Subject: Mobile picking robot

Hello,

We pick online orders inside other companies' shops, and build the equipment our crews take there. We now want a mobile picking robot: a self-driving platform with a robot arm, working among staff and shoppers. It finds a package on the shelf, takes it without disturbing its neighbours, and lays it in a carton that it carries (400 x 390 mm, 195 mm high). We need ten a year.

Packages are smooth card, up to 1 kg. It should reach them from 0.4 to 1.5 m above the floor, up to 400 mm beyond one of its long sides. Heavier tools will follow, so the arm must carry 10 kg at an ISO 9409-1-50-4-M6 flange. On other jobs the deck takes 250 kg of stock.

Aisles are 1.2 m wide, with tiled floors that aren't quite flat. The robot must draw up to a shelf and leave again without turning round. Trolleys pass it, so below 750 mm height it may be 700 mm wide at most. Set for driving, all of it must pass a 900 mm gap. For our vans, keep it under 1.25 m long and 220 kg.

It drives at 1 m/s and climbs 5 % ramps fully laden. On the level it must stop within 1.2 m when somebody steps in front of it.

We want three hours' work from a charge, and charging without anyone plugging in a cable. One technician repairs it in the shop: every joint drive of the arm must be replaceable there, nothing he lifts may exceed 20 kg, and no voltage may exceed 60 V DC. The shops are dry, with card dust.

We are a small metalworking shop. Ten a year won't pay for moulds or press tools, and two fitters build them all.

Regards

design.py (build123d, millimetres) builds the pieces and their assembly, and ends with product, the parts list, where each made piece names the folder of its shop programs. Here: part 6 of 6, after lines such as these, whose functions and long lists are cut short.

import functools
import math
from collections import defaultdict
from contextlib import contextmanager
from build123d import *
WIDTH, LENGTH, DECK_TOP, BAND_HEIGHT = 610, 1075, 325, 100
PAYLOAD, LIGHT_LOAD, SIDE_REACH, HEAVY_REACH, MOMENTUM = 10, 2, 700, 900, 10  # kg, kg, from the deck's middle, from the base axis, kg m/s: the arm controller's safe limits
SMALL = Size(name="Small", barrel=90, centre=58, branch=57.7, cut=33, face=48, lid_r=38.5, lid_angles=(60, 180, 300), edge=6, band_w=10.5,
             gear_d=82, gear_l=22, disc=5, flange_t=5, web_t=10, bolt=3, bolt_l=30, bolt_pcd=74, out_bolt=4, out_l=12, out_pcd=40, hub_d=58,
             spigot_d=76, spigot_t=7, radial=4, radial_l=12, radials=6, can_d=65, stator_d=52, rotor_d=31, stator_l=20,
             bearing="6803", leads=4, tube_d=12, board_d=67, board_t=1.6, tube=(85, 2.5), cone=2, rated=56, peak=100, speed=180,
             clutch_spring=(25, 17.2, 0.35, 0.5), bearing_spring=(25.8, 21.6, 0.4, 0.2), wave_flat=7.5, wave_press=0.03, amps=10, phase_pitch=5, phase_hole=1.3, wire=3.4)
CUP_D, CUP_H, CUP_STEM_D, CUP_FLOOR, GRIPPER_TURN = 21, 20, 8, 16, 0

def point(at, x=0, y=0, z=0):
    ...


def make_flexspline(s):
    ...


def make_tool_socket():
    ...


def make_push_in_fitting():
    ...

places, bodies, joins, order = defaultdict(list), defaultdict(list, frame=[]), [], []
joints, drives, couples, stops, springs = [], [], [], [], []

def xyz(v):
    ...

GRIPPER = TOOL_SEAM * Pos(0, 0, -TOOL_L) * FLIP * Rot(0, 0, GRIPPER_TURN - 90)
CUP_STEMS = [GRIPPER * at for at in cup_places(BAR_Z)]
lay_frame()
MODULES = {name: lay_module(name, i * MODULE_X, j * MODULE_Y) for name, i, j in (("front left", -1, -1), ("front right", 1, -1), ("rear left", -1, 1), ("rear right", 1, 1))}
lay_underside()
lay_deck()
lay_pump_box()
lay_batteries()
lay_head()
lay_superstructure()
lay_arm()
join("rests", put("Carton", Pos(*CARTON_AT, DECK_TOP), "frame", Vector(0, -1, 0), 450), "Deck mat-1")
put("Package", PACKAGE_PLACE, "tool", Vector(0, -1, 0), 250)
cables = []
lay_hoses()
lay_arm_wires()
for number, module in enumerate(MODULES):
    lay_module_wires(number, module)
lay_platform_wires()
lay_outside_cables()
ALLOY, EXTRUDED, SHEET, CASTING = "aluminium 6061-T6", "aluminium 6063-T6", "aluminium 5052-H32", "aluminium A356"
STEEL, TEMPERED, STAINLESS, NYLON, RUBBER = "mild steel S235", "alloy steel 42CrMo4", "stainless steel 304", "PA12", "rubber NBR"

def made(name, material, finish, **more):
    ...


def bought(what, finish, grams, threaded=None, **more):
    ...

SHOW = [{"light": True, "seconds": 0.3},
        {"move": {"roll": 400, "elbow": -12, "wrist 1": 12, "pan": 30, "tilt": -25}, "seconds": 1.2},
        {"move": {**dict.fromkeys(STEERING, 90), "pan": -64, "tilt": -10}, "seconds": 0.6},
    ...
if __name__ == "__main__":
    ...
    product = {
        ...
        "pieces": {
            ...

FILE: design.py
            "Small bearing spring": bought("disc spring for ball bearings 25.8 x 21.6 x 0.4, 85 N", "blackened steel", 0.5, material="spring steel", flexible=True),
            "Small motor cap": made("Small motor cap", ALLOY, "aluminium"),
            "Small motor plug": bought("keyed motor plug, 3 poles, 15 A, for a lead of 4 mm", "black plastic", 2, material="PA6"),
            "Small clutch spring": bought("disc spring 25 x 17.2 x 0.35, cone 0.7, 110 N", "blackened steel", 0.7, material="spring steel", flexible=True),
            "Small brake star": made("Small brake star", STAINLESS, "stainless steel"),
            "Clutch shim 17": bought("shim ring DIN 988 17 x 24 x 0.5, chosen from 0.2 to 1.0", "steel", 0.9, material="spring steel"),
            "Circlip 17": bought("circlip DIN 471 17 x 1", "blackened steel", 0.8, material="spring steel", flexible=True),
            "Small motor encoder ring": bought("reflective optical encoder ring with hub, 697 lines, bore 17", "stainless steel", 12, material=STAINLESS),
            "Small circular spline": bought("hollow strain wave reducer size 20, 101:1, with crossed roller output bearing, motor pilot and a two-flat bore", "steel", 380),
            "Small flexspline": bought("hollow strain wave reducer size 20, 101:1, with crossed roller output bearing, motor pilot and a two-flat bore", "steel", 170, make_flexspline(SMALL)),
            "Small wave generator": bought("hollow strain wave reducer size 20, 101:1, with crossed roller output bearing, motor pilot and a two-flat bore", "steel", 80),
            "Small lip seal": bought("shaft sealing ring 12 x 16 x 3", "black rubber", 0.5, material=RUBBER),
            "Small tube bush": bought("plain bush ISO 3547 12 x 14 x 8, lined with PTFE", "bronze", 2),
            "Small clutch collar": made("Small clutch collar", "steel C45", "steel"),
            "Small clutch lining": bought("friction lining 25 x 17.2 x 1", "#5a4a3a plastic", 0.5, material="phenolic laminate"),
            "Small output flange": made("Small output flange", ALLOY, "aluminium"),
            "Small cable tube": made("Small cable tube", STAINLESS, "stainless steel"),
            "Small edge bush": bought("flanged cable bush 10 x 5", "black plastic", 0.1, material="PA6"),
            "Small output encoder ring": bought("absolute encoder ring magnet, bore 12", "blackened steel", 4),
            "Small drive board": made("Small drive board", "FR4", "green"),
            "Small motor socket": bought("keyed board socket, 3 poles, 15 A", "black plastic", 2, material="PA6"),
            "Small lid gasket": made("Small lid gasket", RUBBER, "black rubber"),
            "Small lid": made("Small lid", NYLON, "#b9d9ee paint"),
            "Small seam seal": made("Small seam seal", "foam", "black rubber"),
            "Small slide ring": made("Small slide ring", "PTFE", "black plastic"),
            "Small flat ring": made("Small flat ring", RUBBER, "#8f8f90 rubber"),
            "Tool flange": made("Tool flange", ALLOY, "aluminium"),
            "Tool socket": bought("M8 panel socket, 8 pins", "nickel", 5, make_tool_socket()),
            "Small tool ring": made("Small tool ring", RUBBER, "#d4d6d8 rubber", folder="small_flat_ring"),
            "Gripper body": made("Gripper body", NYLON, "white plastic"),
            "Cup stem": made("Cup stem", "brass C360", "nickel"),
            "Push-in fitting": bought("push-in fitting M5 for 6 mm tube", "nickel", 6, make_push_in_fitting()),
            "Suction cup": bought("bellows suction cup 21 mm", "#2fa874 rubber", 2, material="silicone"),
            "Mast hose clip": made("Mast hose clip", NYLON, "#e3f06a plastic"),
            "Mast tie": bought("cable tie 4.8 x 200", "black plastic", 2, material="PA6", flexible=True),
            "Upper arm hose clip": made("Upper arm hose clip", NYLON, "#e3f06a plastic"),
            "Upper arm tie": bought("cable tie 4.8 x 430", "black plastic", 2, material="PA6", flexible=True),
            "Forearm hose clip": made("Forearm hose clip", NYLON, "#e3f06a plastic"),
            "Forearm tie": bought("cable tie 4.8 x 300", "black plastic", 2, material="PA6", flexible=True),
            "Wrist hose clip": made("Wrist hose clip", NYLON, "#e3f06a plastic"),
            "Wrist tie": bought("cable tie 4.8 x 360", "black plastic", 2, material="PA6", flexible=True),
            "Valve saddle": made("Valve saddle", NYLON, "#e3f06a plastic"),
            "Valve block": bought("vacuum valve manifold, three ports, with release valve 12 V 2 W", "#e8e6e0 paint", 170),
            "Carton": bought("corrugated carton 400 x 390 x 195", "#dcb890 paint", 520, material="card", prop=True),
            "Package": bought("box of cereal", "#6a35a8 paint", 380, material="card", prop=True),
            "Bearing 6801 inner ring": {"bought": "BEARING 6801"},
            "Bearing 6801 outer ring": {"bought": "BEARING 6801"},
            "Bearing 6803 inner ring": {"bought": "BEARING 6803"},
            "Bearing 6803 outer ring": {"bought": "BEARING 6803"},
            "Bearing 6805 inner ring": {"bought": "BEARING 6805"},
            "Bearing 6805 outer ring": {"bought": "BEARING 6805"},
            "Button screw M4x6": {"bought": "ISO7380 M4x6"},
            "Button screw M4x8": {"bought": "ISO7380 M4x8"},
            "Button screw M4x12": {"bought": "ISO7380 M4x12"},
            "Cap screw M2.5x8": {"bought": "ISO4762 M2.5x8"},
            "Cap screw M3x8": {"bought": "ISO4762 M3x8"},
            "Cap screw M3x10": {"bought": "ISO4762 M3x10"},
            "Cap screw M3x12": {"bought": "ISO4762 M3x12"},
            "Cap screw M3x16": {"bought": "ISO4762 M3x16"},
            "Cap screw M3x25": {"bought": "ISO4762 M3x25"},
            "Cap screw M3x30": {"bought": "ISO4762 M3x30"},
            "Cap screw M4x6": {"bought": "ISO4762 M4x6"},
            "Cap screw M4x8": {"bought": "ISO4762 M4x8"},
            "Cap screw M4x10": {"bought": "ISO4762 M4x10"},
            "Cap screw M4x12": {"bought": "ISO4762 M4x12"},
            "Cap screw M4x16": {"bought": "ISO4762 M4x16"},
            "Cap screw M4x20": {"bought": "ISO4762 M4x20"},
            "Cap screw M4x30": {"bought": "ISO4762 M4x30"},
            "Cap screw M4x40": {"bought": "ISO4762 M4x40"},
            "Cap screw M5x10": {"bought": "ISO4762 M5x10"},
            "Cap screw M5x16": {"bought": "ISO4762 M5x16"},
            "Cap screw M5x20": {"bought": "ISO4762 M5x20"},
            "Cap screw M5x25": {"bought": "ISO4762 M5x25"},
            "Cap screw M5x50": {"bought": "ISO4762 M5x50"},
            "Cap screw M6x16": {"bought": "ISO4762 M6x16"},
            "Cap screw M6x20": {"bought": "ISO4762 M6x20"},
            "Cap screw M6x65": {"bought": "ISO4762 M6x65"},
            "Cap screw M8x20": {"bought": "ISO4762 M8x20"},
            "Cap screw M8x30": {"bought": "ISO4762 M8x30"},
            "Cap screw M8x45": {"bought": "ISO4762 M8x45"},
            "Clinch nut M4": {"bought": "CLINCH M4"},
            "Clinch nut M5": {"bought": "CLINCH M5"},
            "Dowel 3x10": {"bought": "ISO2338 3x10"},
            "Dowel 4x6": {"bought": "ISO2338 4x6"},
            "Dowel 5x12": {"bought": "ISO2338 5x12"},
            "Dowel 6x12": {"bought": "ISO2338 6x12"},
            "Dowel 8x16": {"bought": "ISO2338 8x16"},
            "Set screw M5x8": {"bought": "ISO4026 M5x8"},
            "Thin nut M5x0.5": {"bought": "ISO4035 M5x0.5"},
            "Sunk screw M3x12": {"bought": "ISO10642 M3x12"},
            "Sunk screw M4x10": {"bought": "ISO10642 M4x10"},
            "Sunk screw M4x12": {"bought": "ISO10642 M4x12"},
            "Sunk screw M4x16": {"bought": "ISO10642 M4x16"},
            "Sunk screw M5x12": {"bought": "ISO10642 M5x12"},
            "Sunk screw M5x16": {"bought": "ISO10642 M5x16"},
            "Sunk screw M6x25": {"bought": "ISO10642 M6x25"},
            "Tapping screw 2.9x9.5": {"bought": "TAPPING 2.9x9.5"},
            "Tapping screw 2.9x13": {"bought": "TAPPING 2.9x13"},
            "Tapping screw 2.9x16": {"bought": "TAPPING 2.9x16"},
            "Washer M5": {"bought": "ISO7089 M5"},
            "Washer M6": {"bought": "ISO7089 M6"},
            "Washer M8": {"bought": "ISO7089 M8"},
        },
        "bodies": bodies, "joins": joins, "joints": joints, "stops": stops, "couples": couples, "springs": springs, "drives": drives, "order": order,
        "rolls": {"along": [0, 1, 0], "wheels": [module[0] for module in MODULES.values()]},
        # The track is too narrow for the rated load at full side reach, so the arm controller's safe limits keep the robot standing. With more than LIGHT_LOAD,
        # which it checks against the joints' currents, tool and elbow stay within SIDE_REACH of the deck's middle; in every direction the tool stays within HEAVY_REACH of the base axis, where the shoulder's clutch holds 1.6 times its load.
        # In the narrowest stance the platform then restores 1.8 times what overturns it, and 1.5 times on a 6 % ramp. It takes 5 J to tip it there,
        # and a stop on the brakes from MOMENTUM, summed over the links, brings 2.5 J at most. The wheels drive only while the arm is inside the deck's sides
        "tools": [{"on": "Tool flange-1", "at": xyz(GRIPPER.position), "payload_kg": PAYLOAD}],
        "carries": [{"on": ["Deck mat-1"], "newtons": 2450}],
        "cables": cables,
        "show": SHOW,
        "spec": {"size": [LENGTH, None, None], "grams": 165000, "volts": 48,  # the mass is an estimate: platform 120 kg, arm 29 kg, head and fittings
                 "mates": [["Tool flange-1", "PCD 50"]],
                 "flows": [{"of": "air", "bar": -0.6, "in": xyz(point(stem, z=2 - CUP_FLOOR - CUP_H)), "out": xyz(point(stem, z=28)), "bore": 2.4} for stem in CUP_STEMS]},  # from here to the pump the air runs in the hoses under cables
    }
